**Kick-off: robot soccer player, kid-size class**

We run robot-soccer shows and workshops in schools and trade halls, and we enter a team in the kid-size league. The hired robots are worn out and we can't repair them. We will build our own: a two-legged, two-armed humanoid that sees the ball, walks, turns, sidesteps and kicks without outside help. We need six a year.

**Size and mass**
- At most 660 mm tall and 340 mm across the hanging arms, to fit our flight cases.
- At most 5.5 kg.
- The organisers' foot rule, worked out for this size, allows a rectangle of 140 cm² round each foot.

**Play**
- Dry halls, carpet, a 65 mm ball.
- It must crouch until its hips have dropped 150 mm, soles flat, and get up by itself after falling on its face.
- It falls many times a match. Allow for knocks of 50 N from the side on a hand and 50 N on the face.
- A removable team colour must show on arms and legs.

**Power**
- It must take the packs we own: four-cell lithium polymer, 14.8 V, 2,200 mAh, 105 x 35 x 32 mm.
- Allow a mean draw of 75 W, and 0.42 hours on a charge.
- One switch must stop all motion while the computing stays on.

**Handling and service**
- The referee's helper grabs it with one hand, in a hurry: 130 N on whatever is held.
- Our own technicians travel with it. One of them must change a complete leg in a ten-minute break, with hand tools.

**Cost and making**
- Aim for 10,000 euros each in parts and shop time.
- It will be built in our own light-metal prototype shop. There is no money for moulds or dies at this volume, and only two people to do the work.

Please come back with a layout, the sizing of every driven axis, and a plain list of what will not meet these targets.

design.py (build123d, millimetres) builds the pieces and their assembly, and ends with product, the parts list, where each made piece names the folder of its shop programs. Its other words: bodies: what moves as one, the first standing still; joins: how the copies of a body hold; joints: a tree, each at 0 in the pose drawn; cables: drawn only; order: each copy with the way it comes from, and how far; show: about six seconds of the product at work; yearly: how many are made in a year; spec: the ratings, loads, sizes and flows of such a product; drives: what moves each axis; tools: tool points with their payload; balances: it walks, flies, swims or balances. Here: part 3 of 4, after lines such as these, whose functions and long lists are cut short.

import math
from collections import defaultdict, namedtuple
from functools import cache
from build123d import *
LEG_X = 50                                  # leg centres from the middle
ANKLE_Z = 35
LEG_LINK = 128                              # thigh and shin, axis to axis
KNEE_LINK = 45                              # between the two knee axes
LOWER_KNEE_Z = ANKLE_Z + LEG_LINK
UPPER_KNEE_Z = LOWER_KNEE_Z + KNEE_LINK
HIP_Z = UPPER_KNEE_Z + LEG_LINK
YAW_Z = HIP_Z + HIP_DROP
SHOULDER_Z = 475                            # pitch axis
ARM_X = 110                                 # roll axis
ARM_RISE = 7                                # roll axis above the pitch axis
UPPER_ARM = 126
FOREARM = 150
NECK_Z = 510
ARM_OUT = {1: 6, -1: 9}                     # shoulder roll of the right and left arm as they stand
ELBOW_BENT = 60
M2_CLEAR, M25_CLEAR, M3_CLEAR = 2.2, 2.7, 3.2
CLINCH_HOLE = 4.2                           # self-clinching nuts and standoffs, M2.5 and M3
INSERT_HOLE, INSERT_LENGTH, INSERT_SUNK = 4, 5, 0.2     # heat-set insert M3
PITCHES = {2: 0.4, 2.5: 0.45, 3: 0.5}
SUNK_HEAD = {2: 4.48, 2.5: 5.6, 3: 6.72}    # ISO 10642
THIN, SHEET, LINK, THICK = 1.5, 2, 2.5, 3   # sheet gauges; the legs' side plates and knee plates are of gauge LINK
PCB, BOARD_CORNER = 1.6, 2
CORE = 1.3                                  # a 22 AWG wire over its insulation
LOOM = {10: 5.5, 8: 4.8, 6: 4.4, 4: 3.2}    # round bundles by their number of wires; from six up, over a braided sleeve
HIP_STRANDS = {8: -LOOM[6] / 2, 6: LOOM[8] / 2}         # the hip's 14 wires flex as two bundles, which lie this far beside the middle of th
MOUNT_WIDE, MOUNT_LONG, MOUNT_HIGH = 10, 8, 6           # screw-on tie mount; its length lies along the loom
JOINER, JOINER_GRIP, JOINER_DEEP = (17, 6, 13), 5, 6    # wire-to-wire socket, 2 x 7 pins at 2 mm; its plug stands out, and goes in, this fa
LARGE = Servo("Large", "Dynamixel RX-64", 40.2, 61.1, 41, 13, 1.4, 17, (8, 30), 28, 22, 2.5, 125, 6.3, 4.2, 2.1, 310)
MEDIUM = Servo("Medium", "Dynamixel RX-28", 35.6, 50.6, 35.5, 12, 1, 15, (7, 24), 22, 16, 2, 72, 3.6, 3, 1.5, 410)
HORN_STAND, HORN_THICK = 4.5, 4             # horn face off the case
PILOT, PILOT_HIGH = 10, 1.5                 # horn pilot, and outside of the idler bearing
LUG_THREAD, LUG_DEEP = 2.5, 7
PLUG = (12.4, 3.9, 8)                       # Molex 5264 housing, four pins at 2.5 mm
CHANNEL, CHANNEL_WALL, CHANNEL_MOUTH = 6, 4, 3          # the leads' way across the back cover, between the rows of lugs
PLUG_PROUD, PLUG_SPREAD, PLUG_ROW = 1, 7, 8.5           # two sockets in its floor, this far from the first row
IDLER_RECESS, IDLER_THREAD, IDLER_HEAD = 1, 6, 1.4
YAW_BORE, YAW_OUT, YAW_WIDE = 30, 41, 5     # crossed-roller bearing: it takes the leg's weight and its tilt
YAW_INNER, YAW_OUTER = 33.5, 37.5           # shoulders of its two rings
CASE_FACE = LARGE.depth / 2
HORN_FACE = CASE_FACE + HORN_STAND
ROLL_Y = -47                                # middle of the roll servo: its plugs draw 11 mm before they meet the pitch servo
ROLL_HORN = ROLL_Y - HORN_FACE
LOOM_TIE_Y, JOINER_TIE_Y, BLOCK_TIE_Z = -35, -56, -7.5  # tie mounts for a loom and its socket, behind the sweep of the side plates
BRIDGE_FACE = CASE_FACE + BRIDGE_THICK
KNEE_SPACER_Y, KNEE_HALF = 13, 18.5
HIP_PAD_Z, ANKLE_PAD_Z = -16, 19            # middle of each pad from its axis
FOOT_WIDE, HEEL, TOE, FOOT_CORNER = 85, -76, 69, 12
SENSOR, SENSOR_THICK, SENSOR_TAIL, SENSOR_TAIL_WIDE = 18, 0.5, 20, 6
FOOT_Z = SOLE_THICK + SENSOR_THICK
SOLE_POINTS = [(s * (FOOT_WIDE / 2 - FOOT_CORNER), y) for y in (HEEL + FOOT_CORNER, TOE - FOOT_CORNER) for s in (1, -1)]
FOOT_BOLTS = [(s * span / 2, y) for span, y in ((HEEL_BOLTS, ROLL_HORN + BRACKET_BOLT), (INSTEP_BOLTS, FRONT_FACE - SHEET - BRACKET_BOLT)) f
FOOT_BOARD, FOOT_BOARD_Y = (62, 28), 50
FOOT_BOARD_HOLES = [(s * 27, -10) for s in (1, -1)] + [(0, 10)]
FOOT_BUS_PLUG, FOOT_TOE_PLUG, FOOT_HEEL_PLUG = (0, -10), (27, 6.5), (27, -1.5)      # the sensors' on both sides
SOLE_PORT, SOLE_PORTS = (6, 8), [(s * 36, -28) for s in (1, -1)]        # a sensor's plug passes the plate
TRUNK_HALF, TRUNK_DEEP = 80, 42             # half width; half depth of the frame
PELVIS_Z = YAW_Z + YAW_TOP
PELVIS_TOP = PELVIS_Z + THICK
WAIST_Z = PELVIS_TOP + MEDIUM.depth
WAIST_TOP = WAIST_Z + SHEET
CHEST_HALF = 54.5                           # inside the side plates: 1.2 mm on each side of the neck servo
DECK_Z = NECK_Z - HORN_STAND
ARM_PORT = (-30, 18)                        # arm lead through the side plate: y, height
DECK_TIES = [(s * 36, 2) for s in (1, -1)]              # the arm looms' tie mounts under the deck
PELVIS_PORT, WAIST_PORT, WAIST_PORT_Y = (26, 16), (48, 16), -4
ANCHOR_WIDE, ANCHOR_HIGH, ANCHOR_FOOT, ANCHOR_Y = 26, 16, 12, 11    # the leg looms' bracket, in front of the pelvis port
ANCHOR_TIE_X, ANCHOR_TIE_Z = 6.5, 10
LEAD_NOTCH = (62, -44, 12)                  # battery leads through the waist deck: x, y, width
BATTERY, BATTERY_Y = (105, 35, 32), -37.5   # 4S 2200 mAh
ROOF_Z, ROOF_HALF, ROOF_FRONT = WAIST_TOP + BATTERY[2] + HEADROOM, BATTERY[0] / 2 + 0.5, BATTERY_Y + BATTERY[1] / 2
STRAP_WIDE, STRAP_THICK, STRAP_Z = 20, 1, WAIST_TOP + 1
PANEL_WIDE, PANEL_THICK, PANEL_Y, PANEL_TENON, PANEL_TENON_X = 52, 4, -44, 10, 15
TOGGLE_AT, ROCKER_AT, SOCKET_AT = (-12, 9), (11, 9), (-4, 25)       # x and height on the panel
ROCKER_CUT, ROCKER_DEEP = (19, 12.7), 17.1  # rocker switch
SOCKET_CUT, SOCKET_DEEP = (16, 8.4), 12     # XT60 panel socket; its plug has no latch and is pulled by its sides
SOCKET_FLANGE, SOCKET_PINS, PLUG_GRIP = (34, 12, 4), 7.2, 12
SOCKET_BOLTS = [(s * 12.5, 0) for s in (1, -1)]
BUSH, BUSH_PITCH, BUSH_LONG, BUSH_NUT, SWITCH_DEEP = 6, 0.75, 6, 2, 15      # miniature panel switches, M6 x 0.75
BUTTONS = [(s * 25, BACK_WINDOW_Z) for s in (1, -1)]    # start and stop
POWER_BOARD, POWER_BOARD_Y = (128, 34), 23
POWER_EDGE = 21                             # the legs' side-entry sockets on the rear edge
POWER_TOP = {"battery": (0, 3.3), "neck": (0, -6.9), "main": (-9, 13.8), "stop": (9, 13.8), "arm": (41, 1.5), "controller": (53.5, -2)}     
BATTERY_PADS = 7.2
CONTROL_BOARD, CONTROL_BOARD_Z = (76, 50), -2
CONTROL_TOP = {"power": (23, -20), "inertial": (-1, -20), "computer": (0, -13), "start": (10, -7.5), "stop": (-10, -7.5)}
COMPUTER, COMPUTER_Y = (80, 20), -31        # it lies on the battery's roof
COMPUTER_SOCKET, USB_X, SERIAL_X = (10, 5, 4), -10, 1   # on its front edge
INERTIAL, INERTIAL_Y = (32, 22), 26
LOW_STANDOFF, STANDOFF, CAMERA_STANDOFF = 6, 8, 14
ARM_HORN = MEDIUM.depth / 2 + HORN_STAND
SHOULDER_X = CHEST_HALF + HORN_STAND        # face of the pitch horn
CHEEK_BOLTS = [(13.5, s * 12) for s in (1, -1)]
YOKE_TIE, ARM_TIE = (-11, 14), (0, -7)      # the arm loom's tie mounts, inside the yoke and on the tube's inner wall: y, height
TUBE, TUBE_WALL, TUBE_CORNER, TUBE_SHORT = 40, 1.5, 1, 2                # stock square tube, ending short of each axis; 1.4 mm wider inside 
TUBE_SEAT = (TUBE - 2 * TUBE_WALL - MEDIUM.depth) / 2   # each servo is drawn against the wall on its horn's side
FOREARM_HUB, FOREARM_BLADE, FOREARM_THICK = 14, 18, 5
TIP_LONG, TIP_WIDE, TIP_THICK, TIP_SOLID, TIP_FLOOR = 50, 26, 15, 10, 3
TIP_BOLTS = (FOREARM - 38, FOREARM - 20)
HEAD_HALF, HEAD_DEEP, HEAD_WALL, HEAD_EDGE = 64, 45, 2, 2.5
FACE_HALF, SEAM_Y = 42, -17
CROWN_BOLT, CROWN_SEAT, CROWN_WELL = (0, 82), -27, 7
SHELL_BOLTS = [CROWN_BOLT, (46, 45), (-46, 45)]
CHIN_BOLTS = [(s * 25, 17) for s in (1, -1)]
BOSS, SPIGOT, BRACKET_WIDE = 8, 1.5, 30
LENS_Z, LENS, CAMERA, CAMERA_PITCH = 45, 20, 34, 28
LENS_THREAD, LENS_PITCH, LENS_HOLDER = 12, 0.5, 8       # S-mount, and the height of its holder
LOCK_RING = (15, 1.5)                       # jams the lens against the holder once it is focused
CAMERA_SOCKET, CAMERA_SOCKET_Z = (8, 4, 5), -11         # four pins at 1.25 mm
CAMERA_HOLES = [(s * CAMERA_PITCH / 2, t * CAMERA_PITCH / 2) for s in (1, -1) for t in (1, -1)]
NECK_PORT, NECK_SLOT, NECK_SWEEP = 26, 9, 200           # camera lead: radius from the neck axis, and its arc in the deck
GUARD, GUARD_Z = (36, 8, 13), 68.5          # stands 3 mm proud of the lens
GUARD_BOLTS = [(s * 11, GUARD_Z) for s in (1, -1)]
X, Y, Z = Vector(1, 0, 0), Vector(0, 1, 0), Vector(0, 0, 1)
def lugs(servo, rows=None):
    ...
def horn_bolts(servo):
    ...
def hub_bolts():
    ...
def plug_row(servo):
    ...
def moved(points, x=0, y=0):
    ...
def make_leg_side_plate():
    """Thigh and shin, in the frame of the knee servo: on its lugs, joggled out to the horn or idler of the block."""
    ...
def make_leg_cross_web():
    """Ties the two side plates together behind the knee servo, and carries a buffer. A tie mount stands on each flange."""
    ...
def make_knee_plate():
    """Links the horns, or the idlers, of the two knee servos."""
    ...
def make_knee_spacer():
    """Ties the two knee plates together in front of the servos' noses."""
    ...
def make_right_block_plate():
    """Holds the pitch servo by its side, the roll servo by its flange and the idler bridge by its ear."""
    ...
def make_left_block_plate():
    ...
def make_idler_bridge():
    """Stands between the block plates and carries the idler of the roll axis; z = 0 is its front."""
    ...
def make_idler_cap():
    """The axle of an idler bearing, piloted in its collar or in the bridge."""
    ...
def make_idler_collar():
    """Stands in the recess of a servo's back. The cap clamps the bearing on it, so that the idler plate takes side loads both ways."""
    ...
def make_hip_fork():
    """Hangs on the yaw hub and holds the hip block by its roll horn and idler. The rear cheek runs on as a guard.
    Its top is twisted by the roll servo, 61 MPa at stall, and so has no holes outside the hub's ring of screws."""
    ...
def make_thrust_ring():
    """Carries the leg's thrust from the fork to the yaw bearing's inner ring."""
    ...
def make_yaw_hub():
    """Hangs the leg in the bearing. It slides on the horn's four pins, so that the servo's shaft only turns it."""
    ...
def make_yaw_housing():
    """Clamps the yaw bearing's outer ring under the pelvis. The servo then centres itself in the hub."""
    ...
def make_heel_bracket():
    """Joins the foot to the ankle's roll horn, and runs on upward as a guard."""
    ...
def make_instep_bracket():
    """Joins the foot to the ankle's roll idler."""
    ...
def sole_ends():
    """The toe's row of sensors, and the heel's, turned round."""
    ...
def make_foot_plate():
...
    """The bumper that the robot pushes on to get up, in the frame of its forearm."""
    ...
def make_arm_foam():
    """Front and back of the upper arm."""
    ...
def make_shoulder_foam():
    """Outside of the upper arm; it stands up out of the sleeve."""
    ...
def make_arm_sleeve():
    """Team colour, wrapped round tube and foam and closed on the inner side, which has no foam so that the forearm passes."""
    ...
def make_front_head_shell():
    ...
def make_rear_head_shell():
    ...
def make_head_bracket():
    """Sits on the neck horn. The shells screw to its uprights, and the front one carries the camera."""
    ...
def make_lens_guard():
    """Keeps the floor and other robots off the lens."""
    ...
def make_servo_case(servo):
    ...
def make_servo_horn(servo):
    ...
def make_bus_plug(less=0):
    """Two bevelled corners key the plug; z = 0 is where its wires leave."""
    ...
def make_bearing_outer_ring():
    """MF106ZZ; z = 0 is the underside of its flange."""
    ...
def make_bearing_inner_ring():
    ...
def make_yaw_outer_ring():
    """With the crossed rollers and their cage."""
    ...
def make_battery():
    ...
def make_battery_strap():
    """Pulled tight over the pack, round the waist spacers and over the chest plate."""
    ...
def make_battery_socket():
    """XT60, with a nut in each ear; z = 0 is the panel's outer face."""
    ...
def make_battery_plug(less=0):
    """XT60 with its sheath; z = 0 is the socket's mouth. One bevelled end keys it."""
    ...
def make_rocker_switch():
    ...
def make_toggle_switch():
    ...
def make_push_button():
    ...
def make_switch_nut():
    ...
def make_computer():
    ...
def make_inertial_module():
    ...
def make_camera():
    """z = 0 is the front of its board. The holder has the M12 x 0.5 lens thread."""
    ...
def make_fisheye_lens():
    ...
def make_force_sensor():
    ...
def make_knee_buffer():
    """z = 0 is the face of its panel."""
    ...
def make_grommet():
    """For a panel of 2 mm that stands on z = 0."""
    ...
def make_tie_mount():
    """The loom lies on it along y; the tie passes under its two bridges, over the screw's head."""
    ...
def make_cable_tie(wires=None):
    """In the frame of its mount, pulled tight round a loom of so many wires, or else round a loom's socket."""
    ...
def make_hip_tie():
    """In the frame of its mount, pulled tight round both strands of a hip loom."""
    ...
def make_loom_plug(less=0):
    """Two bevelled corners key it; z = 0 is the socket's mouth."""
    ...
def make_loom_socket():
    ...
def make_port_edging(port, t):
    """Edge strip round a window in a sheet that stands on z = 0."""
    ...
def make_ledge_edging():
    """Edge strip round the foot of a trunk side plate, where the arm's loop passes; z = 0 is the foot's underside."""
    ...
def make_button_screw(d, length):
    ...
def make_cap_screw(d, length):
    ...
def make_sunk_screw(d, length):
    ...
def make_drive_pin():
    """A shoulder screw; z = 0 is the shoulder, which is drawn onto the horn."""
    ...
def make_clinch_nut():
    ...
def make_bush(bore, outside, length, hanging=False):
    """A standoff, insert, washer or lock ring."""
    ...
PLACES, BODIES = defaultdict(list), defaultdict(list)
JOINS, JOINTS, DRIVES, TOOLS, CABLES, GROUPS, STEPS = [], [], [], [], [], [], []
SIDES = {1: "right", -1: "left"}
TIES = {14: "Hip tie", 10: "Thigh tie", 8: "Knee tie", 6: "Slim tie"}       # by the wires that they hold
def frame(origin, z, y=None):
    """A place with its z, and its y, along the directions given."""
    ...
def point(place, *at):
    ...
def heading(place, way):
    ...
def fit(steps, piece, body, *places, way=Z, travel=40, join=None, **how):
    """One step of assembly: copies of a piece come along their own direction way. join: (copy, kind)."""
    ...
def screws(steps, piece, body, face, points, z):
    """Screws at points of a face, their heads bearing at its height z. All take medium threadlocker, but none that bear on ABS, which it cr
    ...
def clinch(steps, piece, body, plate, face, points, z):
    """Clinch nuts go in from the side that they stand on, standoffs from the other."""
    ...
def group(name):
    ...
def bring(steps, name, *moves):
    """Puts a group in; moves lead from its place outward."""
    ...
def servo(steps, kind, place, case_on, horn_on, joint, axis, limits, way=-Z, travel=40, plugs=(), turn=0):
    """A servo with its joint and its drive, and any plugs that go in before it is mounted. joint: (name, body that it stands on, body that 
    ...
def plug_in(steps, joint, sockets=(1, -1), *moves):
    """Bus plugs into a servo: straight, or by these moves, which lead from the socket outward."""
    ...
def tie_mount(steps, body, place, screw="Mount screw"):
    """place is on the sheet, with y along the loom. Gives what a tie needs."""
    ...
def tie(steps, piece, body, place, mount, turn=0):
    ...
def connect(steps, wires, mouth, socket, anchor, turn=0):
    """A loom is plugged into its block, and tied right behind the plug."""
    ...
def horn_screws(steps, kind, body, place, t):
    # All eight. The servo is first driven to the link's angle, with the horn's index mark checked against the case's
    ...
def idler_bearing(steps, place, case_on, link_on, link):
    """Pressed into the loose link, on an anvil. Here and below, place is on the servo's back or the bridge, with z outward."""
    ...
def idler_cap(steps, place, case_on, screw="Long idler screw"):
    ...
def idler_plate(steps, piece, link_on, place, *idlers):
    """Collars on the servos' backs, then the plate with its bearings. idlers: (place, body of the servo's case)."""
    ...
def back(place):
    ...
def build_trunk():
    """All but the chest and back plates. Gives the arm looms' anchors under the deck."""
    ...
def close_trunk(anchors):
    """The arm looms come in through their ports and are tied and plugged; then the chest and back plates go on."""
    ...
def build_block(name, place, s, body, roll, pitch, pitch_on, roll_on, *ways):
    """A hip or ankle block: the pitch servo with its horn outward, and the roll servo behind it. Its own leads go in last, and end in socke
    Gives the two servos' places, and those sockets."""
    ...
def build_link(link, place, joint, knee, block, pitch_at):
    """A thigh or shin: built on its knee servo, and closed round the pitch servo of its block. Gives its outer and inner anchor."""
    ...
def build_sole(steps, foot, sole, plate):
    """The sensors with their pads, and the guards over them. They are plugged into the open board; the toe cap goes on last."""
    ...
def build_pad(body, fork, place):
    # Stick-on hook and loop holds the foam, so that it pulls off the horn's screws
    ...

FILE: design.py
def build_leg(s):
    side, out = SIDES[s], s * X
    fork, hip, thigh, knee, shin, ankle, foot = (f"{side} {part}" for part in ("hip fork", "hip block", "thigh", "knee", "shin", "ankle block", "foot"))
    at_hip, at_ankle = Pos(s * LEG_X, 0, HIP_Z), Pos(s * LEG_X, 0, ANKLE_Z)
    upper, lower = frame((s * LEG_X, 0, UPPER_KNEE_Z), out, -Z), frame((s * LEG_X, 0, LOWER_KNEE_Z), out, Z)
    hip_pitch, hip_roll, hip_in, hip_out = build_block(hip, at_hip, s, hip, ((f"{side} hip roll", fork, hip), -s * Y, (-20, 45)),
                                                       ((f"{side} hip pitch", hip, thigh), -X, (-110, 32)), thigh, fork, -1, 1)
    ankle_pitch, ankle_roll, ankle_in = build_block(ankle, back(at_ankle), s, ankle, ((f"{side} ankle roll", ankle, foot), -s * Y, (-35, 35)),
                                                    ((f"{side} ankle pitch", shin, ankle), X, (-30, 70)), shin, foot, 1)

    anchors = {f"{side} upper knee": build_link(thigh, upper, (f"{side} upper knee", thigh, knee), knee, hip, hip_pitch),
               f"{side} lower knee": build_link(shin, lower, (f"{side} lower knee", knee, shin), knee, ankle, ankle_pitch)}

    sole = Pos(s * LEG_X, 0, FOOT_Z)
    hip_idler, ankle_idler = (at * frame((0, BRIDGE_FACE, 0), Y) for at in (at_hip, at_ankle))
    steps = group(foot)
    plate = fit(steps, "Foot plate", foot, sole)
    clinch(steps, "Low standoff", foot, plate, sole, moved(FOOT_BOARD_HOLES, y=FOOT_BOARD_Y), 0)
    board = sole * Pos(0, FOOT_BOARD_Y, LOW_STANDOFF)
    fit(steps, "Foot board", foot, board)
    screws(steps, "Board screw", foot, board, FOOT_BOARD_HOLES, PCB)
    brackets = []
    for piece, bolts in (("Heel bracket", FOOT_BOLTS[:2]), ("Instep bracket", FOOT_BOLTS[2:])):
        loose = group(name := f"{side} {piece.lower()}")
        brackets.append(fit(loose, piece, foot, at_ankle))
        clinch(loose, "Clinch nut", foot, brackets[-1], sole, bolts, THICK + SHEET)
        if piece == "Instep bracket":
            idler_bearing(loose, ankle_idler, ankle, foot, brackets[-1])
        bring(steps, name, 40 * Z)
    screws(steps, "Sunk frame screw", foot, back(sole), FOOT_BOLTS, 0)

    steps = group(f"{side} leg")
    bring(steps, thigh, 40 * Z)
    middle = frame((s * LEG_X, 0, LOWER_KNEE_Z + KNEE_LINK / 2), out, Z)
    fit(steps, "Knee plate", knee, middle * Pos(0, 0, HORN_FACE))
    horn_screws(steps, LARGE, knee, upper, LINK)
    bring(steps, shin, -2 * out, -60 * Z)
    horn_screws(steps, LARGE, knee, lower, LINK)
    spacer = middle * Pos(s * KNEE_SPACER_Y, 0, 0)
    fit(steps, "Knee spacer", knee, spacer * Pos(0, 0, -HORN_FACE), way=s * X)
    idlers = [(back(place) * Pos(0, 0, CASE_FACE), link) for place, link in ((upper, thigh), (lower, shin))]
    idler_plate(steps, "Knee plate", knee, back(middle) * Pos(0, 0, HORN_FACE), *idlers)
    for face in (spacer, back(spacer)):
        screws(steps, "Long frame screw", knee, face, [(0, 0)], HORN_FACE + LINK)
    for idler in idlers:
        idler_cap(steps, *idler)
    bring(steps, foot, -2 * Y, -110 * Z)
    horn_screws(steps, LARGE, foot, ankle_roll, SHEET)
    idler_cap(steps, ankle_idler, ankle, "Idler screw")
    build_sole(steps, foot, sole, plate)
    connect(steps, 10, *hip_out)            # the leg loom is laid on the finished leg; only its two knee branches pass through windows
    for (joint, (outer, inner)), off_knee in zip(anchors.items(), (Z, -Z)):
        plug_in(steps, joint, (1, -1), -PLUG[2] * out, 0.8 * off_knee, -12 * out)
        tie(steps, TIES[8], *outer)
        tie(steps, TIES[6], *inner)
    connect(steps, 6, *ankle_in)

    fit(STEPS, "Thrust ring", fork, Pos(s * LEG_X, 0, YAW_Z), way=-Z, travel=10)
    loose = group(fork)
    yoke = fit(loose, "Hip fork", fork, at_hip)
    idler_bearing(loose, hip_idler, hip, fork, yoke)
    bring(STEPS, fork, -40 * Z)
    screws(STEPS, "Hub screw", fork, frame((s * LEG_X, 0, YAW_Z), -Z, Y), hub_bolts(), THICK)
    bring(STEPS, f"{side} leg", 2 * Y, -90 * Z)
    horn_screws(STEPS, LARGE, fork, hip_roll, THICK)
    idler_cap(STEPS, hip_idler, hip, "Idler screw")
    connect(STEPS, 14, *hip_in, 90 - 90 * s)
    build_pad(fork, yoke, at_hip * frame((0, ROLL_HORN - THICK, HIP_PAD_Z), -Y, Z))
    build_pad(foot, brackets[0], at_ankle * frame((0, ROLL_HORN - SHEET, ANKLE_PAD_Z), -Y, Z))


def arm_frame(s):
    """On the roll axis, with z up the arm as it stands."""
    return Pos(s * ARM_X, 0, SHOULDER_Z + ARM_RISE) * Rot(0, -s * ARM_OUT[s], 0)


def build_arm(s):
    side, out = SIDES[s], s * X
    shoulder, upper, fore = (f"{side} {part}" for part in ("shoulder", "upper arm", "forearm"))
    arm = arm_frame(s)
    tube_at = arm * Pos(0, -TUBE_SEAT, 0)
    roll_at, elbow_at = arm * frame((0, 0, 0), Y, Z), tube_at * frame((-s * TUBE_SEAT, 0, -UPPER_ARM), -out, -Z)
    steps = group(f"{side} arm")
    tube = fit(steps, "Upper arm", upper, tube_at)
    servo(steps, MEDIUM, roll_at, upper, shoulder, (f"{side} shoulder roll", shoulder, upper), -s * Y, (-10 - ARM_OUT[s], 120 - ARM_OUT[s]), way=Y, travel=45, plugs=(1, -1), turn=s * ARM_OUT[s])
    screws(steps, "Lug screw", upper, roll_at, lugs(MEDIUM), MEDIUM.depth / 2 + TUBE_WALL)
    servo(steps, MEDIUM, elbow_at, upper, fore, (f"{side} elbow", upper, fore), heading(arm, X), (-ELBOW_BENT, 135 - ELBOW_BENT), way=Y, travel=45, plugs=[s], turn=-s * ELBOW_BENT)
    screws(steps, "Lug screw", upper, elbow_at, lugs(MEDIUM), MEDIUM.depth / 2 + TUBE_WALL)
    tie(steps, TIES[6], *tie_mount(steps, upper, tube_at * frame((-s * TUBE / 2, *ARM_TIE), -out, Y)))
    # Stick-on hook and loop holds the foam and closes the sleeve, so that both come off for the plugs and lug screws
    foams = [fit(steps, piece, upper, tube_at * frame(way * TUBE / 2, way, Z), join=(tube, "glue")) for piece, way in (("Arm foam", Y), ("Arm foam", -Y), ("Shoulder foam", out))]
    fit(steps, "Arm sleeve", upper, tube_at * Rot(0, 0, 90 - 90 * s), join=(foams[-1], "glue"), in_place="wound")
    blade = elbow_at * Rot(0, 0, 180 - s * ELBOW_BENT)
    fit(steps, "Forearm", fore, blade * Pos(0, 0, ARM_HORN))
    screws(steps, "Long horn screw", fore, blade, horn_bolts(MEDIUM), ARM_HORN + FOREARM_THICK)
    fit(steps, "Hand tip", fore, blade * Pos(0, 0, ARM_HORN), way=-Y, travel=50)
    screws(steps, "Long frame screw", fore, blade, [(0, -y) for y in TIP_BOLTS], ARM_HORN + FOREARM_THICK + TIP_FLOOR)
    TOOLS.append({"on": f"Hand tip-{len(PLACES['Hand tip'])}", "at": point(blade, 0, -FOREARM, ARM_HORN + FOREARM_THICK / 2), "payload_kg": 0})

    horn = Pos(s * SHOULDER_X, 0, SHOULDER_Z)
    faces = {end: (horn * frame((0, 0, 0), end * Y, Z), [(-s * end * x, z) for x, z in CHEEK_BOLTS]) for end in (1, -1)}
    steps = group(shoulder)
    yoke = fit(steps, "Shoulder yoke", shoulder, horn * Rot(0, 0, 90 - 90 * s))
    for end in faces:
        clinch(steps, "Clinch nut", shoulder, yoke, faces[-end][0], faces[-end][1], THICK - ARM_HORN)
    bring(STEPS, shoulder, 30 * out)
    screws(STEPS, "Horn screw", shoulder, horn * frame((0, 0, 0), out, Z), horn_bolts(MEDIUM), THICK)
    anchor = tie_mount(STEPS, shoulder, horn * frame((s * THICK, *YOKE_TIE), out, Z), "Board screw")

    front, rear = (horn * frame((0, end * (ARM_HORN + LINK / 2) + s * LINK / 2, 0), -s * Y, Z) for end in faces)
    fit(STEPS, "Shoulder cheek", shoulder, front, way=-s * Z, travel=15)
    screws(STEPS, "Long frame screw", shoulder, *faces[1], ARM_HORN + LINK)
    bring(STEPS, f"{side} arm", -2 * Y, 70 * out)
    horn_screws(STEPS, MEDIUM, shoulder, Pos(s * ARM_X, 0, SHOULDER_Z + ARM_RISE) * frame((0, 0, 0), Y, Z), LINK)
    idler = (back(roll_at) * Pos(0, 0, MEDIUM.depth / 2), upper)
    idler_plate(STEPS, "Shoulder cheek", shoulder, rear, idler)
    screws(STEPS, "Long frame screw", shoulder, *faces[-1], ARM_HORN + LINK)
    idler_cap(STEPS, *idler)
    tie(STEPS, TIES[6], *anchor)


def build_head():
    h, neck = "head", Pos(0, 0, NECK_Z)
    front, rear = neck * frame((0, 0, 0), Y, Z), neck * frame((0, 0, 0), -Y, Z)
    inside = HEAD_DEEP - HEAD_WALL
    camera = front * Pos(0, LENS_Z, inside - CAMERA_STANDOFF)
    steps = group("optics")                 # focused and locked on the bench
    fit(steps, "Fisheye lens", h, camera)
    fit(steps, "Lens lock ring", h, camera * Pos(0, 0, LENS_HOLDER), way=-Z, travel=10)
    fit(steps, "Camera", h, camera, way=-Z, travel=10)
    steps = group("camera")
    bracket = fit(steps, "Head bracket", h, neck)
    for face in (front, rear):
        clinch(steps, "Clinch nut", h, bracket, face, CHIN_BOLTS, SHEET - inside)
    clinch(steps, "Camera standoff", h, bracket, rear, moved(CAMERA_HOLES, y=LENS_Z), -inside)
    fit(steps, "Grommet", h, neck * Pos(0, NECK_PORT, 0), travel=6, join=(bracket, "snap"))
    bring(steps, "optics", -30 * Y)
    screws(steps, "Board screw", h, back(camera), CAMERA_HOLES, PCB)
    bring(STEPS, "camera", 20 * Z)
    screws(STEPS, "Horn screw", h, neck, horn_bolts(MEDIUM), SHEET)
    steps = group("guard")
    guard = fit(steps, "Lens guard", h, front * Pos(0, GUARD_Z, HEAD_DEEP))
    fit(steps, "Insert", h, *[rear * Pos(x, z, -HEAD_DEEP - INSERT_SUNK) for x, z in GUARD_BOLTS], travel=8, join=(guard, "press"))      # melted in
    steps = group("face")
    shell = fit(steps, "Front head shell", h, neck)
    bring(steps, "guard", 10 * Y)
    screws(steps, "Frame screw", h, rear, GUARD_BOLTS, -inside)
    fit(steps, "Insert", h, *[rear * Pos(x, z, SPIGOT - SEAM_Y - INSERT_SUNK) for x, z in SHELL_BOLTS], travel=8, join=(shell, "press"))       # melted in
    bring(STEPS, "face", 80 * Y)
    screws(STEPS, "Frame screw", h, front, CHIN_BOLTS, HEAD_DEEP)
    fit(STEPS, "Rear head shell", h, neck, way=-Y)
    screws(STEPS, "Frame screw", h, rear, CHIN_BOLTS, HEAD_DEEP)
    screws(STEPS, "Crown screw", h, rear, SHELL_BOLTS[:1], -CROWN_SEAT - (CROWN_WELL - SUNK_HEAD[3]) / 2)
    screws(STEPS, "Shell screw", h, rear, SHELL_BOLTS[1:], HEAD_DEEP)


DECK_ANCHORS = build_trunk()
for side in SIDES:
    build_leg(side)
for side in SIDES:
    build_arm(side)
build_head()
close_trunk(DECK_ANCHORS)
fit(STEPS, "Battery", "trunk", Pos(0, BATTERY_Y, WAIST_TOP), way=-Y)
fit(STEPS, "Battery strap", "trunk", Pos(0, 0, STRAP_Z), join=("Chest plate-1", "tie"), in_place="wound")        # closed on itself by hook and loop
fit(STEPS, "Battery plug", "trunk", frame((SOCKET_AT[0], PANEL_Y - SOCKET_FLANGE[2], PELVIS_TOP + SOCKET_AT[1]), -Y, Z), travel=12, join=("Battery socket-1", "press"))


# ================================================================ cables
# Supply: 4S pack, 14.8 V (16.8 V full), 55 A -> XT60 plug and socket (30 A, 60 A peak), 2.5 mm2 wire -> power board.
#   Servo rails, right and left, 14.8 V: each has a 20 A blade fuse and a transistor. They take 18.6 and 20.1 A with every servo at stall, and 2.5 A each in walking.
#     The servo switch is the stop: it turns off both transistors, and so cuts all 21 drives alone.
#     Every servo has a pair of 22 AWG wires of its own, behind a 3 A fuse of its own. No 3 A contact carries more than one servo: 2.1 A at stall, 2.4 A on a full pack.
#     Each servo has its own driver and position pot; there are no brakes and no fans. Its first plug takes its pair and the RS-485 pair; its second passes on only the RS-485 pair.
#     Leg socket, 18 pins: 4 wires to the hip yaw, and the hip loom, 14 wires, to the hip block's inner socket.
#       It crosses the hip in two strands: 6 wires for hip roll, hip pitch and the bus, and 8 for the knee and ankle servos.
#       The hip block's own leads feed hip roll and hip pitch, and pass 10 wires on to its outer socket.
#       From there the leg loom runs down the outside: 10 wires on the thigh, 8 across the knee, 6 on the shin, with a branch of 6 to each knee servo.
#       The ankle block's own leads feed ankle roll and ankle pitch from its socket.
#     Foot board: four wires of 26 AWG from the ankle pitch's second plug, 30 mA; 5 V from its own regulator for four force sensors, each on its own plug.
#     Arm socket, 8 pins: 4 wires to the shoulder pitch; 6 in the arm loom to the shoulder roll; 4 on to the elbow. Neck socket, 4 pins: neck yaw.
#   Logic rail, 5 V, 2 A: its own 2 A fuse -> main switch, which also enables the servo rails -> converter -> controller lead (with the bus pair and the pack's voltage) -> controller board.
#     From there: computer (5 V and serial), inertial module (5 V and I2C), start and stop buttons. The camera hangs on the computer's USB.
# A loom that crosses a joint is round and sleeved, and is tied on both sides of it. Wires that never move lie side by side, and are drawn at their thickness
SLIM, FLAT, WIRE, HEAVY = 2.4, 2, 1, 3.4
DARK, RED, TIGHT = "#141416 rubber", "#a01828 rubber", True

def run(body, place, s, *corners):
    """Corners of a lead's way on one body, mirrored to side s: (x, y, z), or (x, y, z, TIGHT) where it hugs an edge."""
    return [(body, Vector(point(place, s * x, y, z)), any(tight)) for x, y, z, *tight in corners]


def lead(d, finish, *runs):
    """A lead along straight lines between corners, each rounded as widely as its neighbours let it, or to just over three diameters if it is tight."""
    bodies, corners, tight = zip(*(corner for one in runs for corner in one))
    ways = [(b - a).normalized() for a, b in zip(corners, corners[1:])]
    needs = [0, *(math.tan(math.radians(a.get_angle(b)) / 2) for a, b in zip(ways, ways[1:])), 0]
    radii = [(b - a).length / max(m + n, 1e-6) for a, b, m, n in zip(corners, corners[1:], needs, needs[1:])]
    through = [(bodies[0], corners[0], ways[0])]
    for k in range(1, len(corners) - 1):
        reach, before, after = needs[k] * min(radii[k - 1], radii[k], 3.3 * d if tight[k] else math.inf), ways[k - 1], ways[k]
        arc, steps = Edge.make_tangent_arc(corners[k] - before * reach, before, corners[k] + after * reach), math.ceil(before.get_angle(after) / 31)
        for at, way in ((arc @ (n / steps), arc % (n / steps)) for n in range(steps + 1)):
            if (at - through[-1][1]).length > d / 2 and (at - corners[-1]).length > d / 2:
                through.append((bodies[k], at, way))
    through.append((bodies[-1], corners[-1], ways[-1]))
    CABLES.append({"d": d, "finish": finish, "through": [[body, [round(v, 2) for v in at], [round(v, 3) for v in way]] for body, at, way in through]})


POWER = Pos(0, POWER_BOARD_Y, WAIST_Z + LOW_STANDOFF + PCB)
CONTROL = frame((0, TRUNK_DEEP + SHEET - STANDOFF - PCB, SHOULDER_Z + CONTROL_BOARD_Z), -Y, Z)
ON_PLUG, IN_CHANNEL = CHANNEL - PLUG_PROUD - 1, 2.3     # a lead's middle under the face of a back cover
PLUG_FACE = CHANNEL - PLUG_PROUD                        # where the wires leave a plug, under that face
L_ROW, M_ROW = plug_row(LARGE), plug_row(MEDIUM)
ON_MOUNT = {wires: MOUNT_HIGH + d / 2 for wires, d in LOOM.items()}     # a tied loom's middle off the sheet
BLOCK_FACE, WEB_FACE, WEB_AT = CASE_FACE + SHEET, CASE_FACE + LINK + THIN, LEG_LINK - LARGE.lug_rows[1]
JOINER_FRONT, JOINER_BACK = JOINER_TIE_Y + JOINER[2] / 2 + JOINER_GRIP, JOINER_TIE_Y - JOINER[2] / 2


def from_edge(s, column, reach, aside=0):
    """Out of a leg's side-entry socket on the power board."""
    return run("trunk", POWER, s, (POWER_EDGE + column, 4 - POWER_BOARD[1] / 2, 2.5), (POWER_EDGE + column + aside, -reach, 2.5))


def from_top(board, at, rise, pin=0):
    """Out of a top-entry socket: from its middle, or from the left or right of two pins at 2 mm."""
    return run("trunk", board * Pos(pin, 0, 0), 1, (*at, 0), (*at, rise))


def from_block(block, place, s, way, wires, reach, aside=0, tight=True):
    """Forward out of the plug on the outer (way 1) or inner block plate, and through its tie."""
    x, z = way * (BLOCK_FACE + ON_MOUNT[wires]), BLOCK_TIE_Z + aside
    return run(block, place, s, (x, JOINER_FRONT, z), (x, reach, z, tight))


def wire_block(block, place, s, way):
    """A block's own leads, from its outer (way 1) or inner socket: over the roll servo's nose, and down between the two servos. x is outward, and the tails point down."""
    p, socket, over = PLUG_SPREAD, BLOCK_FACE + MOUNT_HIGH + JOINER[1] / 2, LARGE.nose + 1.5
    on_roll, on_pitch, by_pitch = ROLL_Y + CASE_FACE - PLUG_FACE, PLUG_FACE - CASE_FACE, -CASE_FACE

    def over_nose(way, row, pin, lane):
        x, z = way * (socket + row), BLOCK_TIE_Z + pin
        return [(x, JOINER_BACK, z), (x, JOINER_BACK - 6, z), (x - way * 2, JOINER_BACK - 6, z + 11), (way * 18, lane, over + max(row, 0) * 2)]

    def block_lead(*corners):
        lead(CORE, DARK, run(block, place, s, *corners))

    block_lead(*over_nose(way, -1, -3, -46), (way * p, -25, over + 1, TIGHT), (way * p, -25, -L_ROW), (way * p, on_roll, -L_ROW))
    block_lead(*over_nose(way, 1, -3, -46), (-13, -22, over + 2, TIGHT), (-13, -22, -9), (by_pitch, -22, 1 - L_ROW), (by_pitch, -p, 1 - L_ROW), (on_pitch, -p, 1 - L_ROW))
    block_lead((-way * p, on_roll, -L_ROW), (-way * p, -23.5, -L_ROW, TIGHT), (by_pitch, -23.5, -L_ROW - 4, TIGHT), (by_pitch, -p, -L_ROW - 1, TIGHT), (on_pitch, -p, -L_ROW - 1))
    if way < 0:                             # the hip passes four pairs and the bus on to its outer socket
        block_lead(*over_nose(-1, -2, 5, -62), *over_nose(1, -2, 5, -62)[::-1])
        block_lead((on_pitch, p, -L_ROW), (by_pitch - 1, p, -L_ROW), (by_pitch - 1, -4, -23), (by_pitch - 1, -21.5, -23, TIGHT), (14, -21.5, -23, TIGHT), (14, -21.5, over + 1, TIGHT),
                   *over_nose(1, -1, -3, -44)[::-1])


def wire_link(link, place, s):
    """A knee servo's branch: from the outer tie through both windows to the inner tie, and on to the two plugs. The origin is on the block's axis, with the knee below."""
    outer, inner, across, row = WEB_FACE + ON_MOUNT[8], -WEB_FACE - ON_MOUNT[6], -62, L_ROW - LEG_LINK
    lead(LOOM[6], DARK, run(link, place, s, (outer, 0, MOUNT_LONG - WEB_AT), (outer, 1, across, TIGHT), (inner, 1, across, TIGHT), (inner, 0, -WEB_AT - MOUNT_LONG / 2)))
    for k in (1, -1):
        lead(CORE, DARK, run(link, place, s, (inner, k, -WEB_AT - MOUNT_LONG / 2), (inner, k * PLUG_SPREAD, row + 0.5, TIGHT), (PLUG_FACE - CASE_FACE, k * PLUG_SPREAD, row + 0.5)))


def wire_leg(s):
    t, hip, thigh, knee, shin, ankle, foot = ("trunk", *(f"{SIDES[s]} {part}" for part in ("hip block", "thigh", "knee", "shin", "ankle block", "foot")))
    deck, at_hip, at_knee, at_ankle = (Pos(s * LEG_X, 0, z) for z in (WAIST_Z, HIP_Z, LOWER_KNEE_Z + KNEE_LINK / 2, ANKLE_Z))
    board, anchor = Pos(s * LEG_X, FOOT_BOARD_Y, FOOT_Z + LOW_STANDOFF + PCB), Pos(s * ANCHOR_TIE_X, ANCHOR_Y, PELVIS_TOP + ANCHOR_TIE_Z)
    p, x, tied = PLUG_SPREAD, WEB_FACE + ON_MOUNT[8], WEB_AT - MOUNT_LONG
    lead(CORE, DARK, from_edge(s, 7, 28), run(t, deck, s, (p, -M_ROW, 10, TIGHT), (p, -M_ROW, -PLUG_FACE)))
    # The hip loom is laced in two layers from the board to its tie. From there its two strands hang side by side in a loop between the legs:
    # 171 mm from tie to tie, where yaw and roll together ask 120, so that neither bends on less than 3.5 diameters.
    laced = -ON_MOUNT[8]
    lead(2 * CORE, DARK, from_edge(s, -3, 29), run(t, anchor, s, (10, laced - 8.5, 20), (0, laced, 11), (0, laced, MOUNT_LONG / 2)))
    for wires, loop in ((8, [(-46, 60, 5), (-45, 10, -44)]), (6, [(-41, 60, 5), (-40, 16, -38)])):
        aside, off = HIP_STRANDS[wires], -ON_MOUNT[wires]
        lead(LOOM[wires], DARK, run(t, anchor, s, (aside, off, MOUNT_LONG / 2), (aside, off, -24)), run(t, at_hip, s, *loop),
             from_block(hip, at_hip, s, -1, wires, -18, aside, tight=False)[::-1])
    wire_block(hip, at_hip, s, -1)
    # The leg loom passes beside each pitch axis, so that its length hardly changes. It has 144 mm between the ties on the thigh and 140 or more on the shin, where the ranges ask 138.
    lead(LOOM[10], RED, from_block(hip, at_hip, s, 1, 10, -26), run(thigh, at_hip, s, (40, 26, -9), (42, 20, -33), (x, 0, -76), (x, 0, -tied)))
    top = KNEE_LINK / 2 + LEG_LINK - tied
    lead(LOOM[8], DARK, run(thigh, at_knee, s, (x, 0, top), (x, 0, 35)), run(knee, at_knee, s, (x + 5, 0, 0)), run(shin, at_knee, s, (x, 0, -35), (x, 0, -top)))
    bow = {1: [(37, 26, 7), (40, 16, 33), (x, 0, 76)], -1: [(50, 28, 12), (61, 14, 65), (x, 0, 70)]}[s]
    lead(LOOM[6], DARK, from_block(ankle, back(at_ankle), -s, 1, 6, -26), run(shin, at_ankle, s, *bow, (x, 0, tied)))
    wire_block(ankle, back(at_ankle), -s, 1)
    wire_link(thigh, at_hip, s)
    wire_link(shin, back(at_ankle), -s)
    on_pitch, by_pitch = ON_PLUG - CASE_FACE, IN_CHANNEL - CASE_FACE
    lead(SLIM, DARK, run(ankle, at_ankle, s, (on_pitch, p, L_ROW), (by_pitch, 26, L_ROW), (by_pitch, 48, L_ROW + 12)), run(foot, board, s, (0, 0, 34), (*FOOT_BUS_PLUG, 18), (*FOOT_BUS_PLUG, 0)))
    sole, pad, (port, inward), over = Pos(s * LEG_X, 0, FOOT_Z), SOLE_POINTS[0][0], SOLE_PORTS[0], 11.3
    toe, heel = TOE - FOOT_CORNER + inward, HEEL + FOOT_CORNER - inward
    for side in SIDES:
        for end, way, along, (x, y) in ((sole_ends()[0], 1, [(port, toe, 13), (port - 5, 36, 14)], FOOT_TOE_PLUG),
                                        (sole_ends()[1], -1, [(port, heel, 6.5), (port - 2, 20, 4.5), (port - 3, 31, 13)], FOOT_HEEL_PLUG)):
            lead(WIRE, DARK, run(foot, sole * end, way * side, (pad, 1 - SENSOR_TAIL, -0.5), (port - 0.5, inward + 6, -0.7), (port, inward, -0.7)), run(foot, sole, side, *along),
                 run(foot, board, side, (x + 2, y - 7, over), (x, y, over), (x, y, 0)))


def wire_arm(s):
    t, shoulder, upper = "trunk", f"{SIDES[s]} shoulder", f"{SIDES[s]} upper arm"
    pitch, chest, arm, p = Pos(s * (CHEST_HALF - MEDIUM.depth), 0, SHOULDER_Z - M_ROW), Pos(0, 0, SHOULDER_Z), arm_frame(s), PLUG_SPREAD
    (x, y), (port_y, port_z), (deck_x, deck_y), (yoke_y, yoke_z), (arm_y, arm_z) = POWER_TOP["arm"], ARM_PORT, DECK_TIES[0], YOKE_TIE, ARM_TIE
    deck_z, yoke_x, arm_x = DECK_Z - SHOULDER_Z - ON_MOUNT[6], SHOULDER_X + THICK + ON_MOUNT[6], -TUBE / 2 - ON_MOUNT[6]
    rear, on_roll, front, past = -MEDIUM.depth / 2, ON_PLUG - MEDIUM.depth / 2, POWER_BOARD_Y + y, arm_y - TUBE_SEAT - MOUNT_LONG / 2
    lead(CORE, DARK, from_top(POWER, (s * (x - 3), y), 38), run(t, pitch, s, (0, 22, 1), (0, p, 1, TIGHT), (PLUG_FACE, p, 1)))
    lead(CORE, DARK, run(t, pitch, s, (PLUG_FACE, -p, 0), (-1, -p, 0, TIGHT), (-1, 21, -3, TIGHT)),
         run(t, chest, s, (x, 21, -M_ROW - 3, TIGHT), (deck_x, front - 1, deck_z), (deck_x, deck_y, deck_z)))          # the bus pair joins the loom at its tie
    # The arm loom is tied under the deck, on the yoke and on the tube. A loop of 148 mm behind the shoulder gives the slack for pitch, and one turn of 99 mm inside the fork gives it for roll.
    lead(LOOM[6], DARK, from_top(POWER, (s * x, y), 30),
         run(t, chest, s, (deck_x, front, deck_z), (deck_x, deck_y - 7, deck_z), (deck_x, port_y, port_z, TIGHT), (76, port_y, port_z), (92, -60, 8), (72, -76, 36), (66, -33, 40, TIGHT)),
         run(shoulder, chest, s, (yoke_x, yoke_y, 22, TIGHT), (yoke_x, yoke_y, 0), (62, -11, -28, TIGHT), (71, 14, -30, TIGHT)), run(upper, arm, s, (arm_x, 18, arm_z, TIGHT), (arm_x, past, arm_z)))
    lead(CORE, DARK, run(upper, arm, s, (arm_x, past, arm_z), (arm_x, on_roll, -M_ROW), (-p, rear - 0.5, -M_ROW, TIGHT), (-p, on_roll + 1, -M_ROW)))
    back_x, elbow_y, elbow_z = MEDIUM.depth / 2 - TUBE_SEAT, p - TUBE_SEAT, M_ROW - UPPER_ARM
    lead(CORE, DARK, run(upper, arm, s, (p, on_roll + 1, -M_ROW), (p, rear - 1.2, -M_ROW), (2, rear - 1.2, -46), (back_x - 8, 0, -64), (back_x + 1.2, 2, -84),
                         (back_x + 1.2, elbow_y, elbow_z), (back_x - PLUG_FACE, elbow_y, elbow_z)))


def wire_trunk():
    t, chest, panel = "trunk", Pos(0, 0, SHOULDER_Z), Pos(0, PANEL_Y, PELVIS_TOP)
    (x, z), (pad_x, pad_y), drop = SOCKET_AT, POWER_TOP["battery"], LEAD_NOTCH[0] + 1
    for finish, k in ((RED, 1), (DARK, -1)):
        pin, pad, behind = x - k * SOCKET_PINS / 2, (pad_x, pad_y + k * BATTERY_PADS / 2), -SOCKET_FLANGE[2] - PLUG_GRIP
        lead(HEAVY, finish, run(t, Pos(0, LEAD_NOTCH[1] + 1.8 - HEAVY / 2 * k, WAIST_TOP), 1, (BATTERY[0] / 2, 0, 19), (drop, 0, 19), (drop, 0, 2 * k - 12)),
             run(t, panel, 1, (42, behind - 13 - 2 * k, z + 2 * k), (pin, behind - 13 - 2 * k, z), (pin, behind, z)))
        lead(HEAVY, finish, run(t, panel, 1, (pin, SOCKET_DEEP, z), (pin, 38, z), (x - 3 - 2 * k, 38, 64 + 2 * k)), run(t, POWER, 1, (x - 3 - 2 * k, pad[1] - 16, 21 + 2 * k), (*pad, 21 + 2 * k), (*pad, 0)))
    for name, (x, z), deep, spread in (("main", TOGGLE_AT, SHEET + SWITCH_DEEP, 4.5), ("stop", ROCKER_AT, ROCKER_DEEP, 3.4)):
        for k in (1, -1):
            riser = math.copysign(13.5, x) + 0.7 * k
            lead(WIRE, DARK, from_top(POWER, POWER_TOP[name], 24, k), run(t, panel, 1, (riser, 60, 67), (riser, 33.5, 67), (riser, 33.5, z + 14), (x + spread * k, deep + 6, z), (x + spread * k, deep, z)))
    plug = DECK_Z - MEDIUM.depth + PLUG_FACE - SHOULDER_Z
    lead(LOOM[4], DARK, from_top(POWER, POWER_TOP["neck"], 20), run(t, chest, 1, (PLUG_SPREAD, -M_ROW, -24), (PLUG_SPREAD, -M_ROW, plug)))
    lead(FLAT, DARK, from_top(POWER, POWER_TOP["controller"], 18), run(t, chest, 1, (46, 21, -22)), from_top(CONTROL, CONTROL_TOP["power"], 14.5)[::-1])
    lead(FLAT, DARK, from_top(CONTROL, CONTROL_TOP["inertial"], 33), run(t, Pos(0, INERTIAL_Y - 7, PELVIS_Z + STANDOFF + PCB + 6), 1, (0, -18, 13), (0, 0, 13), (0, 0, 0)))
    computer_y, computer_z, lugs_y = COMPUTER_Y + COMPUTER[1] / 2, ROOF_Z + LOW_STANDOFF + PCB + COMPUTER_SOCKET[2] / 2 - SHOULDER_Z, SWITCH_DEEP - TRUNK_DEEP
    lead(FLAT, DARK, from_top(CONTROL, CONTROL_TOP["computer"], 20), run(t, chest, 1, (SERIAL_X, -8, computer_z), (SERIAL_X, computer_y, computer_z)))
    for name, (x, z) in zip(("start", "stop"), BUTTONS):
        for k in (1, -1):
            lug, behind = x + 2.5 * k, lugs_y + 7.5 + 0.6 * k * math.copysign(1, x)
            lead(WIRE, DARK, from_top(CONTROL, CONTROL_TOP[name], 12, k), run(t, chest, 1, (0.6 * x + k, 10, -10), (0.6 * x + k, behind, -9), (lug, behind, -9), (lug, behind, z), (lug, lugs_y, z)))
    camera_y, camera_z = HEAD_DEEP - HEAD_WALL - CAMERA_STANDOFF - PCB - CAMERA_SOCKET[2], LENS_Z + CAMERA_SOCKET_Z
    lead(SLIM, DARK, run("head", Pos(0, 0, NECK_Z), 1, (0, camera_y, camera_z), (0, 6, camera_z), (0, 6, 14), (0, NECK_PORT, 14), (0, NECK_PORT, -16)),
         run(t, chest, 1, (24, 23, 19), (24, 23, -1), (USB_X, 21, -1), (USB_X, 8, computer_z), (USB_X, computer_y, computer_z)))


wire_trunk()
for side in SIDES:
    wire_leg(side)
    wire_arm(side)


if __name__ == "__main__":
    assembly = Compound(children=[
        *[at * make_pelvis_plate() for at in PLACES["Pelvis plate"]],  # Pelvis plate
        *[at * make_waist_deck() for at in PLACES["Waist deck"]],  # Waist deck
        *[at * make_loom_bracket() for at in PLACES["Loom bracket"]],  # Loom bracket
        *[at * make_pelvis_post() for at in PLACES["Pelvis post"]],  # Pelvis post
        *[at * make_waist_spacer() for at in PLACES["Waist spacer"]],  # Waist spacer
        *[at * make_trunk_side_plate() for at in PLACES["Trunk side plate"]],  # Trunk side plate
        *[at * make_shoulder_deck() for at in PLACES["Shoulder deck"]],  # Shoulder deck
        *[at * make_chest_plate() for at in PLACES["Chest plate"]],  # Chest plate
        *[at * make_back_plate() for at in PLACES["Back plate"]],  # Back plate
        *[at * make_battery_tray() for at in PLACES["Battery tray"]],  # Battery tray
        *[at * make_battery_pad() for at in PLACES["Battery pad"]],  # Battery pad
        *[at * make_switch_panel() for at in PLACES["Switch panel"]],  # Switch panel
        *[at * make_lifting_handle() for at in PLACES["Lifting handle"]],  # Lifting handle
        *[at * make_trunk_bumper() for at in PLACES["Trunk bumper"]],  # Trunk bumper
        *[at * make_power_board() for at in PLACES["Power board"]],  # Power board
        *[at * make_controller_board() for at in PLACES["Controller board"]],  # Controller board
        *[at * make_yaw_housing() for at in PLACES["Yaw housing"]],  # Yaw housing
        *[at * make_yaw_hub() for at in PLACES["Yaw hub"]],  # Yaw hub
        *[at * make_thrust_ring() for at in PLACES["Thrust ring"]],  # Thrust ring
        *[at * make_hip_fork() for at in PLACES["Hip fork"]],  # Hip fork
        *[at * make_right_block_plate() for at in PLACES["Right block plate"]],  # Right block plate
        *[at * make_left_block_plate() for at in PLACES["Left block plate"]],  # Left block plate
        *[at * make_idler_bridge() for at in PLACES["Idler bridge"]],  # Idler bridge
        *[at * make_idler_cap() for at in PLACES["Idler cap"]],  # Idler cap
        *[at * make_idler_collar() for at in PLACES["Idler collar"]],  # Idler collar
        *[at * make_leg_side_plate() for at in PLACES["Leg side plate"]],  # Leg side plate
        *[at * make_leg_cross_web() for at in PLACES["Leg cross web"]],  # Leg cross web
        *[at * make_knee_plate() for at in PLACES["Knee plate"]],  # Knee plate
        *[at * make_knee_spacer() for at in PLACES["Knee spacer"]],  # Knee spacer
        *[at * make_heel_bracket() for at in PLACES["Heel bracket"]],  # Heel bracket
        *[at * make_instep_bracket() for at in PLACES["Instep bracket"]],  # Instep bracket
        *[at * make_foot_plate() for at in PLACES["Foot plate"]],  # Foot plate
        *[at * make_foot_board() for at in PLACES["Foot board"]],  # Foot board
        *[at * make_sole_pad() for at in PLACES["Sole pad"]],  # Sole pad
        *[at * make_sole_guard() for at in PLACES["Sole guard"]],  # Sole guard
        *[at * make_toe_cap() for at in PLACES["Toe cap"]],  # Toe cap
        *[at * make_leg_pad_foam() for at in PLACES["Leg pad foam"]],  # Leg pad foam
        *[at * make_leg_pad_cover() for at in PLACES["Leg pad cover"]],  # Leg pad cover
        *[at * make_shoulder_yoke() for at in PLACES["Shoulder yoke"]],  # Shoulder yoke
        *[at * make_shoulder_cheek() for at in PLACES["Shoulder cheek"]],  # Shoulder cheek
        *[at * make_upper_arm() for at in PLACES["Upper arm"]],  # Upper arm
        *[at * make_arm_foam() for at in PLACES["Arm foam"]],  # Arm foam
        *[at * make_shoulder_foam() for at in PLACES["Shoulder foam"]],  # Shoulder foam
        *[at * make_arm_sleeve() for at in PLACES["Arm sleeve"]],  # Arm sleeve
        *[at * make_forearm() for at in PLACES["Forearm"]],  # Forearm
        *[at * make_hand_tip() for at in PLACES["Hand tip"]],  # Hand tip
        *[at * make_head_bracket() for at in PLACES["Head bracket"]],  # Head bracket
        *[at * make_front_head_shell() for at in PLACES["Front head shell"]],  # Front head shell
        *[at * make_rear_head_shell() for at in PLACES["Rear head shell"]],  # Rear head shell
        *[at * make_lens_guard() for at in PLACES["Lens guard"]],  # Lens guard
        *[at * make_servo_case(LARGE) for at in PLACES["Large servo case"]],  # Large servo case
        *[at * make_servo_horn(LARGE) for at in PLACES["Large servo horn"]],  # Large servo horn
        *[at * make_servo_case(MEDIUM) for at in PLACES["Medium servo case"]],  # Medium servo case
        *[at * make_servo_horn(MEDIUM) for at in PLACES["Medium servo horn"]],  # Medium servo horn
        *[at * make_bus_plug() for at in PLACES["Bus plug"]],  # Bus plug
        *[at * make_bearing_outer_ring() for at in PLACES["Bearing outer ring"]],  # Bearing outer ring
        *[at * make_bearing_inner_ring() for at in PLACES["Bearing inner ring"]],  # Bearing inner ring
        *[at * make_yaw_outer_ring() for at in PLACES["Yaw bearing outer ring"]],  # Yaw bearing outer ring
        *[at * make_bush(YAW_BORE, YAW_INNER, YAW_WIDE) for at in PLACES["Yaw bearing inner ring"]],  # Yaw bearing inner ring
        *[at * make_battery() for at in PLACES["Battery"]],  # Battery
        *[at * make_battery_strap() for at in PLACES["Battery strap"]],  # Battery strap
        *[at * make_battery_socket() for at in PLACES["Battery socket"]],  # Battery socket
        *[at * make_battery_plug() for at in PLACES["Battery plug"]],  # Battery plug
        *[at * make_toggle_switch() for at in PLACES["Main switch"]],  # Main switch
        *[at * make_rocker_switch() for at in PLACES["Servo switch"]],  # Servo switch
        *[at * make_push_button() for at in PLACES["Push button"]],  # Push button
        *[at * make_switch_nut() for at in PLACES["Switch nut"]],  # Switch nut
        *[at * make_computer() for at in PLACES["Computer"]],  # Computer
        *[at * make_inertial_module() for at in PLACES["Inertial module"]],  # Inertial module
        *[at * make_camera() for at in PLACES["Camera"]],  # Camera
        *[at * make_fisheye_lens() for at in PLACES["Fisheye lens"]],  # Fisheye lens
        *[at * make_bush(LENS_THREAD, *LOCK_RING) for at in PLACES["Lens lock ring"]],  # Lens lock ring
        *[at * make_force_sensor() for at in PLACES["Force sensor"]],  # Force sensor
        *[at * make_knee_buffer() for at in PLACES["Knee buffer"]],  # Knee buffer
        *[at * make_grommet() for at in PLACES["Grommet"]],  # Grommet
        *[at * make_port_edging(PELVIS_PORT, THICK) for at in PLACES["Pelvis edging"]],  # Pelvis edging
        *[at * make_port_edging(WAIST_PORT, SHEET) for at in PLACES["Waist edging"]],  # Waist edging
        *[at * make_ledge_edging() for at in PLACES["Ledge edging"]],  # Ledge edging
        *[at * make_tie_mount() for at in PLACES["Tie mount"]],  # Tie mount
        *[at * make_hip_tie() for at in PLACES["Hip tie"]],  # Hip tie
        *[at * make_cable_tie(10) for at in PLACES["Thigh tie"]],  # Thigh tie
        *[at * make_cable_tie(8) for at in PLACES["Knee tie"]],  # Knee tie
        *[at * make_cable_tie(6) for at in PLACES["Slim tie"]],  # Slim tie
        *[at * make_cable_tie() for at in PLACES["Socket tie"]],  # Socket tie
        *[at * make_loom_socket() for at in PLACES["Loom socket"]],  # Loom socket
        *[at * make_loom_plug() for at in PLACES["Loom plug"]],  # Loom plug
        *[at * make_drive_pin() for at in PLACES["Drive pin"]],  # Drive pin
        *[at * make_button_screw(2.5, 4) for at in PLACES["Mount screw"]],  # Mount screw
        *[at * make_button_screw(2.5, 6) for at in PLACES["Lug screw"]],  # Lug screw
        *[at * make_button_screw(2.5, 8) for at in PLACES["Long lug screw"]],  # Long lug screw
        *[at * make_button_screw(2.5, 5) for at in PLACES["Board screw"]],  # Board screw
        *[at * make_button_screw(3, 6) for at in PLACES["Frame screw"]],  # Frame screw
        *[at * make_button_screw(3, 8) for at in PLACES["Long frame screw"]],  # Long frame screw
        *[at * make_button_screw(3, 5) for at in PLACES["Tab screw"]],  # Tab screw
        *[at * make_sunk_screw(3, 14) for at in PLACES["Crown screw"]],  # Crown screw
        *[at * make_button_screw(3, 30) for at in PLACES["Shell screw"]],  # Shell screw
        *[at * make_cap_screw(2, 6) for at in PLACES["Horn screw"]],  # Horn screw
        *[at * make_cap_screw(2, 8) for at in PLACES["Long horn screw"]],  # Long horn screw
        *[at * make_sunk_screw(2, 8) for at in PLACES["Hub screw"]],  # Hub screw
        *[at * make_cap_screw(3, 35) for at in PLACES["Spacer screw"]],  # Spacer screw
        *[at * make_sunk_screw(2.5, 8) for at in PLACES["Sunk lug screw"]],  # Sunk lug screw
        *[at * make_sunk_screw(3, 8) for at in PLACES["Sunk frame screw"]],  # Sunk frame screw
        *[at * make_sunk_screw(3, 6) for at in PLACES["Guard screw"]],  # Guard screw
        *[at * make_sunk_screw(3, 14) for at in PLACES["Idler screw"]],  # Idler screw
        *[at * make_sunk_screw(3, 16) for at in PLACES["Long idler screw"]],  # Long idler screw
        *[at * make_clinch_nut() for at in PLACES["Clinch nut"]],  # Clinch nut
        *[at * make_bush(2.5, CLINCH_HOLE, LOW_STANDOFF) for at in PLACES["Low standoff"]],  # Low standoff
        *[at * make_bush(2.5, CLINCH_HOLE, STANDOFF) for at in PLACES["Standoff"]],  # Standoff
        *[at * make_bush(2.5, CLINCH_HOLE, CAMERA_STANDOFF) for at in PLACES["Camera standoff"]],  # Camera standoff
        *[at * make_bush(3, INSERT_HOLE, INSERT_LENGTH, True) for at in PLACES["Insert"]],  # Insert
        *[at * make_bush(M3_CLEAR, 7, 0.5) for at in PLACES["Washer"]],  # Washer
    ])


# ================================================================ product
BLACK, TEAM, DARK_STEEL = "#1c1c20 anodised", "#ee4466 fabric", "blackened steel"
HARD, SOFT = "aluminium 6061-T6", "aluminium 5052-H32"
MADE = {
    (HARD, BLACK): ["Pelvis plate", "Waist deck", "Pelvis post", "Waist spacer", "Chest plate", "Yaw housing", "Idler bridge", "Knee plate", "Knee spacer", "Foot plate", "Shoulder cheek", "Upper arm", "Forearm"],
    (SOFT, BLACK): ["Trunk side plate", "Shoulder deck", "Battery tray", "Hip fork", "Right block plate", "Left block plate", "Leg side plate", "Leg cross web", "Heel bracket", "Instep bracket", "Shoulder yoke", "Head bracket",
                    "Back plate", "Loom bracket"],
    (HARD, "aluminium"): ["Idler cap", "Idler collar", "Yaw hub", "Thrust ring"],
    ("ABS", "#1c1c20 plastic"): ["Switch panel", "Toe cap", "Sole guard", "Hand tip", "Front head shell", "Rear head shell", "Lens guard"],
    ("FR4", "green plastic"): ["Power board", "Controller board", "Foot board"],
    ("rubber", "black rubber"): ["Sole pad"],
    ("foam", "black foam"): ["Leg pad foam", "Arm foam", "Shoulder foam", "Trunk bumper", "Battery pad"],
    ("fabric", TEAM): ["Leg pad cover", "Arm sleeve"],
    ("fabric", "black fabric"): ["Lifting handle"],
}


def tapped(d, start, end, pitch=None, male=False):
    return {"male": male, "d": d, "pitch": pitch or PITCHES[d], "from": list(start), "to": list(end)}


def servo_pieces(kind):
    name = f"{kind.model} bus servo 14.8 V, {kind.stall} N m and {kind.amps} A at stall, with horn"
    face, horn = kind.depth / 2, kind.depth / 2 + HORN_STAND
    lug_threads = [tapped(LUG_THREAD, (x, y, s * face), (x, y, s * (face - LUG_DEEP))) for s in (1, -1) for x, y in lugs(kind)]
    idler_thread = tapped(3, (0, 0, PILOT_HIGH - face), (0, 0, PILOT_HIGH + IDLER_THREAD - face))
    horn_threads = [tapped(kind.horn_thread, (x, y, horn), (x, y, horn - HORN_THICK)) for x, y in horn_bolts(kind)]
    return {f"{kind.size} servo case": {"bought": name, "material": "PA6-GF30", "finish": "#18181b plastic", "grams": kind.grams - 6, "threads": [*lug_threads, idler_thread]},
            f"{kind.size} servo horn": {"bought": name, "material": HARD, "finish": BLACK, "grams": 6, "threads": horn_threads}}


def unit(name, material, finish, grams, **more):
    return {"bought": name, "material": material, "finish": finish, "grams": grams, **more}


def stance(sink, sway=0):
    """Both legs bent by the same angle at hip and ankle, and swayed sideways with the soles level."""
    return {f"{side} {joint}": angle for s, side in SIDES.items() for joint, angle in
            (("hip pitch", -sink), ("upper knee", sink), ("lower knee", sink), ("ankle pitch", sink), ("hip roll", s * sway), ("ankle roll", -s * sway))}


def stride(side, thigh, shin):
    """One leg with its thigh swung forward and its shin swung back by these angles, the sole level."""
    return {f"{side} hip pitch": -thigh, f"{side} upper knee": (thigh + shin) / 2, f"{side} lower knee": (thigh + shin) / 2, f"{side} ankle pitch": shin}


def arms(swing, out, elbow):
    return {f"{side} {joint}": angle for s, side in SIDES.items() for joint, angle in (("shoulder pitch", s * swing), ("shoulder roll", out), ("elbow", elbow))}


BUSH_THREAD = tapped(BUSH, (0, 0, 0), (0, 0, BUSH_LONG), BUSH_PITCH, male=True)

product = {
    "name": "Kid-size soccer humanoid",
    "yearly": 6,
    "pieces": {
        **{name: {"folder": name.lower().replace(" ", "_"), "material": material, "finish": finish} for (material, finish), names in MADE.items() for name in names},
        **servo_pieces(LARGE),
        **servo_pieces(MEDIUM),
        "Bus plug": unit("Molex 5264 plug, 4 pins, 3 A", "PA6", "#cfc8b8 plastic", 0.4),
        "Bearing outer ring": unit("flanged ball bearing MF106ZZ 6 x 10 x 3", "bearing steel 100Cr6", "steel", 0.5),
        "Bearing inner ring": unit("flanged ball bearing MF106ZZ 6 x 10 x 3", "bearing steel 100Cr6", "steel", 0.3),

        "Yaw bearing outer ring": unit("slim crossed-roller bearing 30 x 41 x 5", "bearing steel 100Cr6", "steel", 14),
        "Yaw bearing inner ring": unit("slim crossed-roller bearing 30 x 41 x 5", "bearing steel 100Cr6", "steel", 7),
        "Battery": unit("lithium-polymer pack 4S 14.8 V 2200 mAh 25C with protection circuit and thermistor", "PVC", "#202024 plastic", 240),
        "Battery strap": unit("hook-and-loop strap 20 x 550", "fabric", "#242428 fabric", 7),
        "Battery socket": unit("XT60 panel socket, 30 A, 60 A peak", "PA6", "#c8ac70 plastic", 7,
                               threads=[tapped(LUG_THREAD, (x, y, 0), (x, y, SOCKET_FLANGE[2])) for x, y in SOCKET_BOLTS]),
        "Battery plug": unit("XT60 plug with sheath, 30 A, 60 A peak", "PA6", "#c8ac70 plastic", 4),
        "Main switch": unit("miniature toggle switch 28 V 3 A, bush M6 x 0.75", "brass C360", "chrome", 4, threads=[BUSH_THREAD]),
        "Servo switch": {"bought": "SWITCH rocker", "finish": "#1c4690 plastic"},
        "Push button": unit("miniature push button 28 V 1 A, bush M6 x 0.75", "PA6", "dark grey plastic", 2, threads=[BUSH_THREAD]),
        "Switch nut": unit("panel nut M6 x 0.75, 8 across flats", "brass C360", "nickel", 0.5, threads=[tapped(BUSH, (0, 0, BUSH_NUT), (0, 0, 0), BUSH_PITCH)]),
        "Computer": unit("Linux computer module 80 x 20, ARM 600 MHz, with USB host and wireless LAN, 5 V 2 W", "FR4", "green plastic", 22),
        "Inertial module": unit("inertial sensor module, 3 gyros and 3 accelerometers, I2C, 5 V 0.05 W", "FR4", "#1c4690 plastic", 5),
        "Camera": unit("USB board camera 640 x 480, 5 V 0.6 W", "FR4", "green plastic", 9, threads=[tapped(LENS_THREAD, (0, 0, LENS_HOLDER), (0, 0, 1), LENS_PITCH)]),
        "Fisheye lens": unit("fisheye lens M12 x 0.5, 185 degrees", "glass", "#101820 plastic", 12, threads=[tapped(LENS_THREAD, (0, 0, 10), (0, 0, 3), LENS_PITCH, male=True)]),
        "Lens lock ring": unit("lock ring for board lenses M12 x 0.5, 15 x 1.5", HARD, BLACK, 0.3, threads=[tapped(LENS_THREAD, (0, 0, LOCK_RING[1]), (0, 0, 0), LENS_PITCH)]),
        "Force sensor": unit("force-sensing resistor 18 mm round, 12.7 active, 100 N, short tail, self-adhesive", "PET", "dark grey plastic", 0.3),
        "Knee buffer": unit("push-in buffer 10 x 7 for a 5 mm hole", "silicone", "#d8d8d8 plastic", 0.5),
        "Grommet": unit("slit grommet 5 x 11 for a 2 mm panel", "rubber", "black rubber", 0.2),
        "Pelvis edging": unit("rubber edge strip for 3 mm sheet, 77 long", "rubber", "black rubber", 0.7),
        "Waist edging": unit("rubber edge strip for 2 mm sheet, 121 long", "rubber", "black rubber", 1),
        "Ledge edging": unit("self-adhesive rubber edge strip for 2 mm sheet, 116 long", "rubber", "black rubber", 0.9),
        "Tie mount": unit("screw-on cable tie mount 10 x 8 x 6 for M2.5 and ties of 2.5", "PA6", "black plastic", 0.4),
        **{name: unit("cable tie 2.5 x 100 for bundles to 22, 80 N", "PA6", "black plastic", 0.1) for name in (*TIES.values(), "Socket tie")},
        "Loom socket": unit("latching wire-to-wire socket, 2 x 7 pins at 2 mm, 3 A a pin", "PA6", "black plastic", 1.2),
        "Loom plug": unit("latching wire-to-wire plug, 2 x 7 pins at 2 mm, 3 A a pin", "PA6", "black plastic", 0.9),
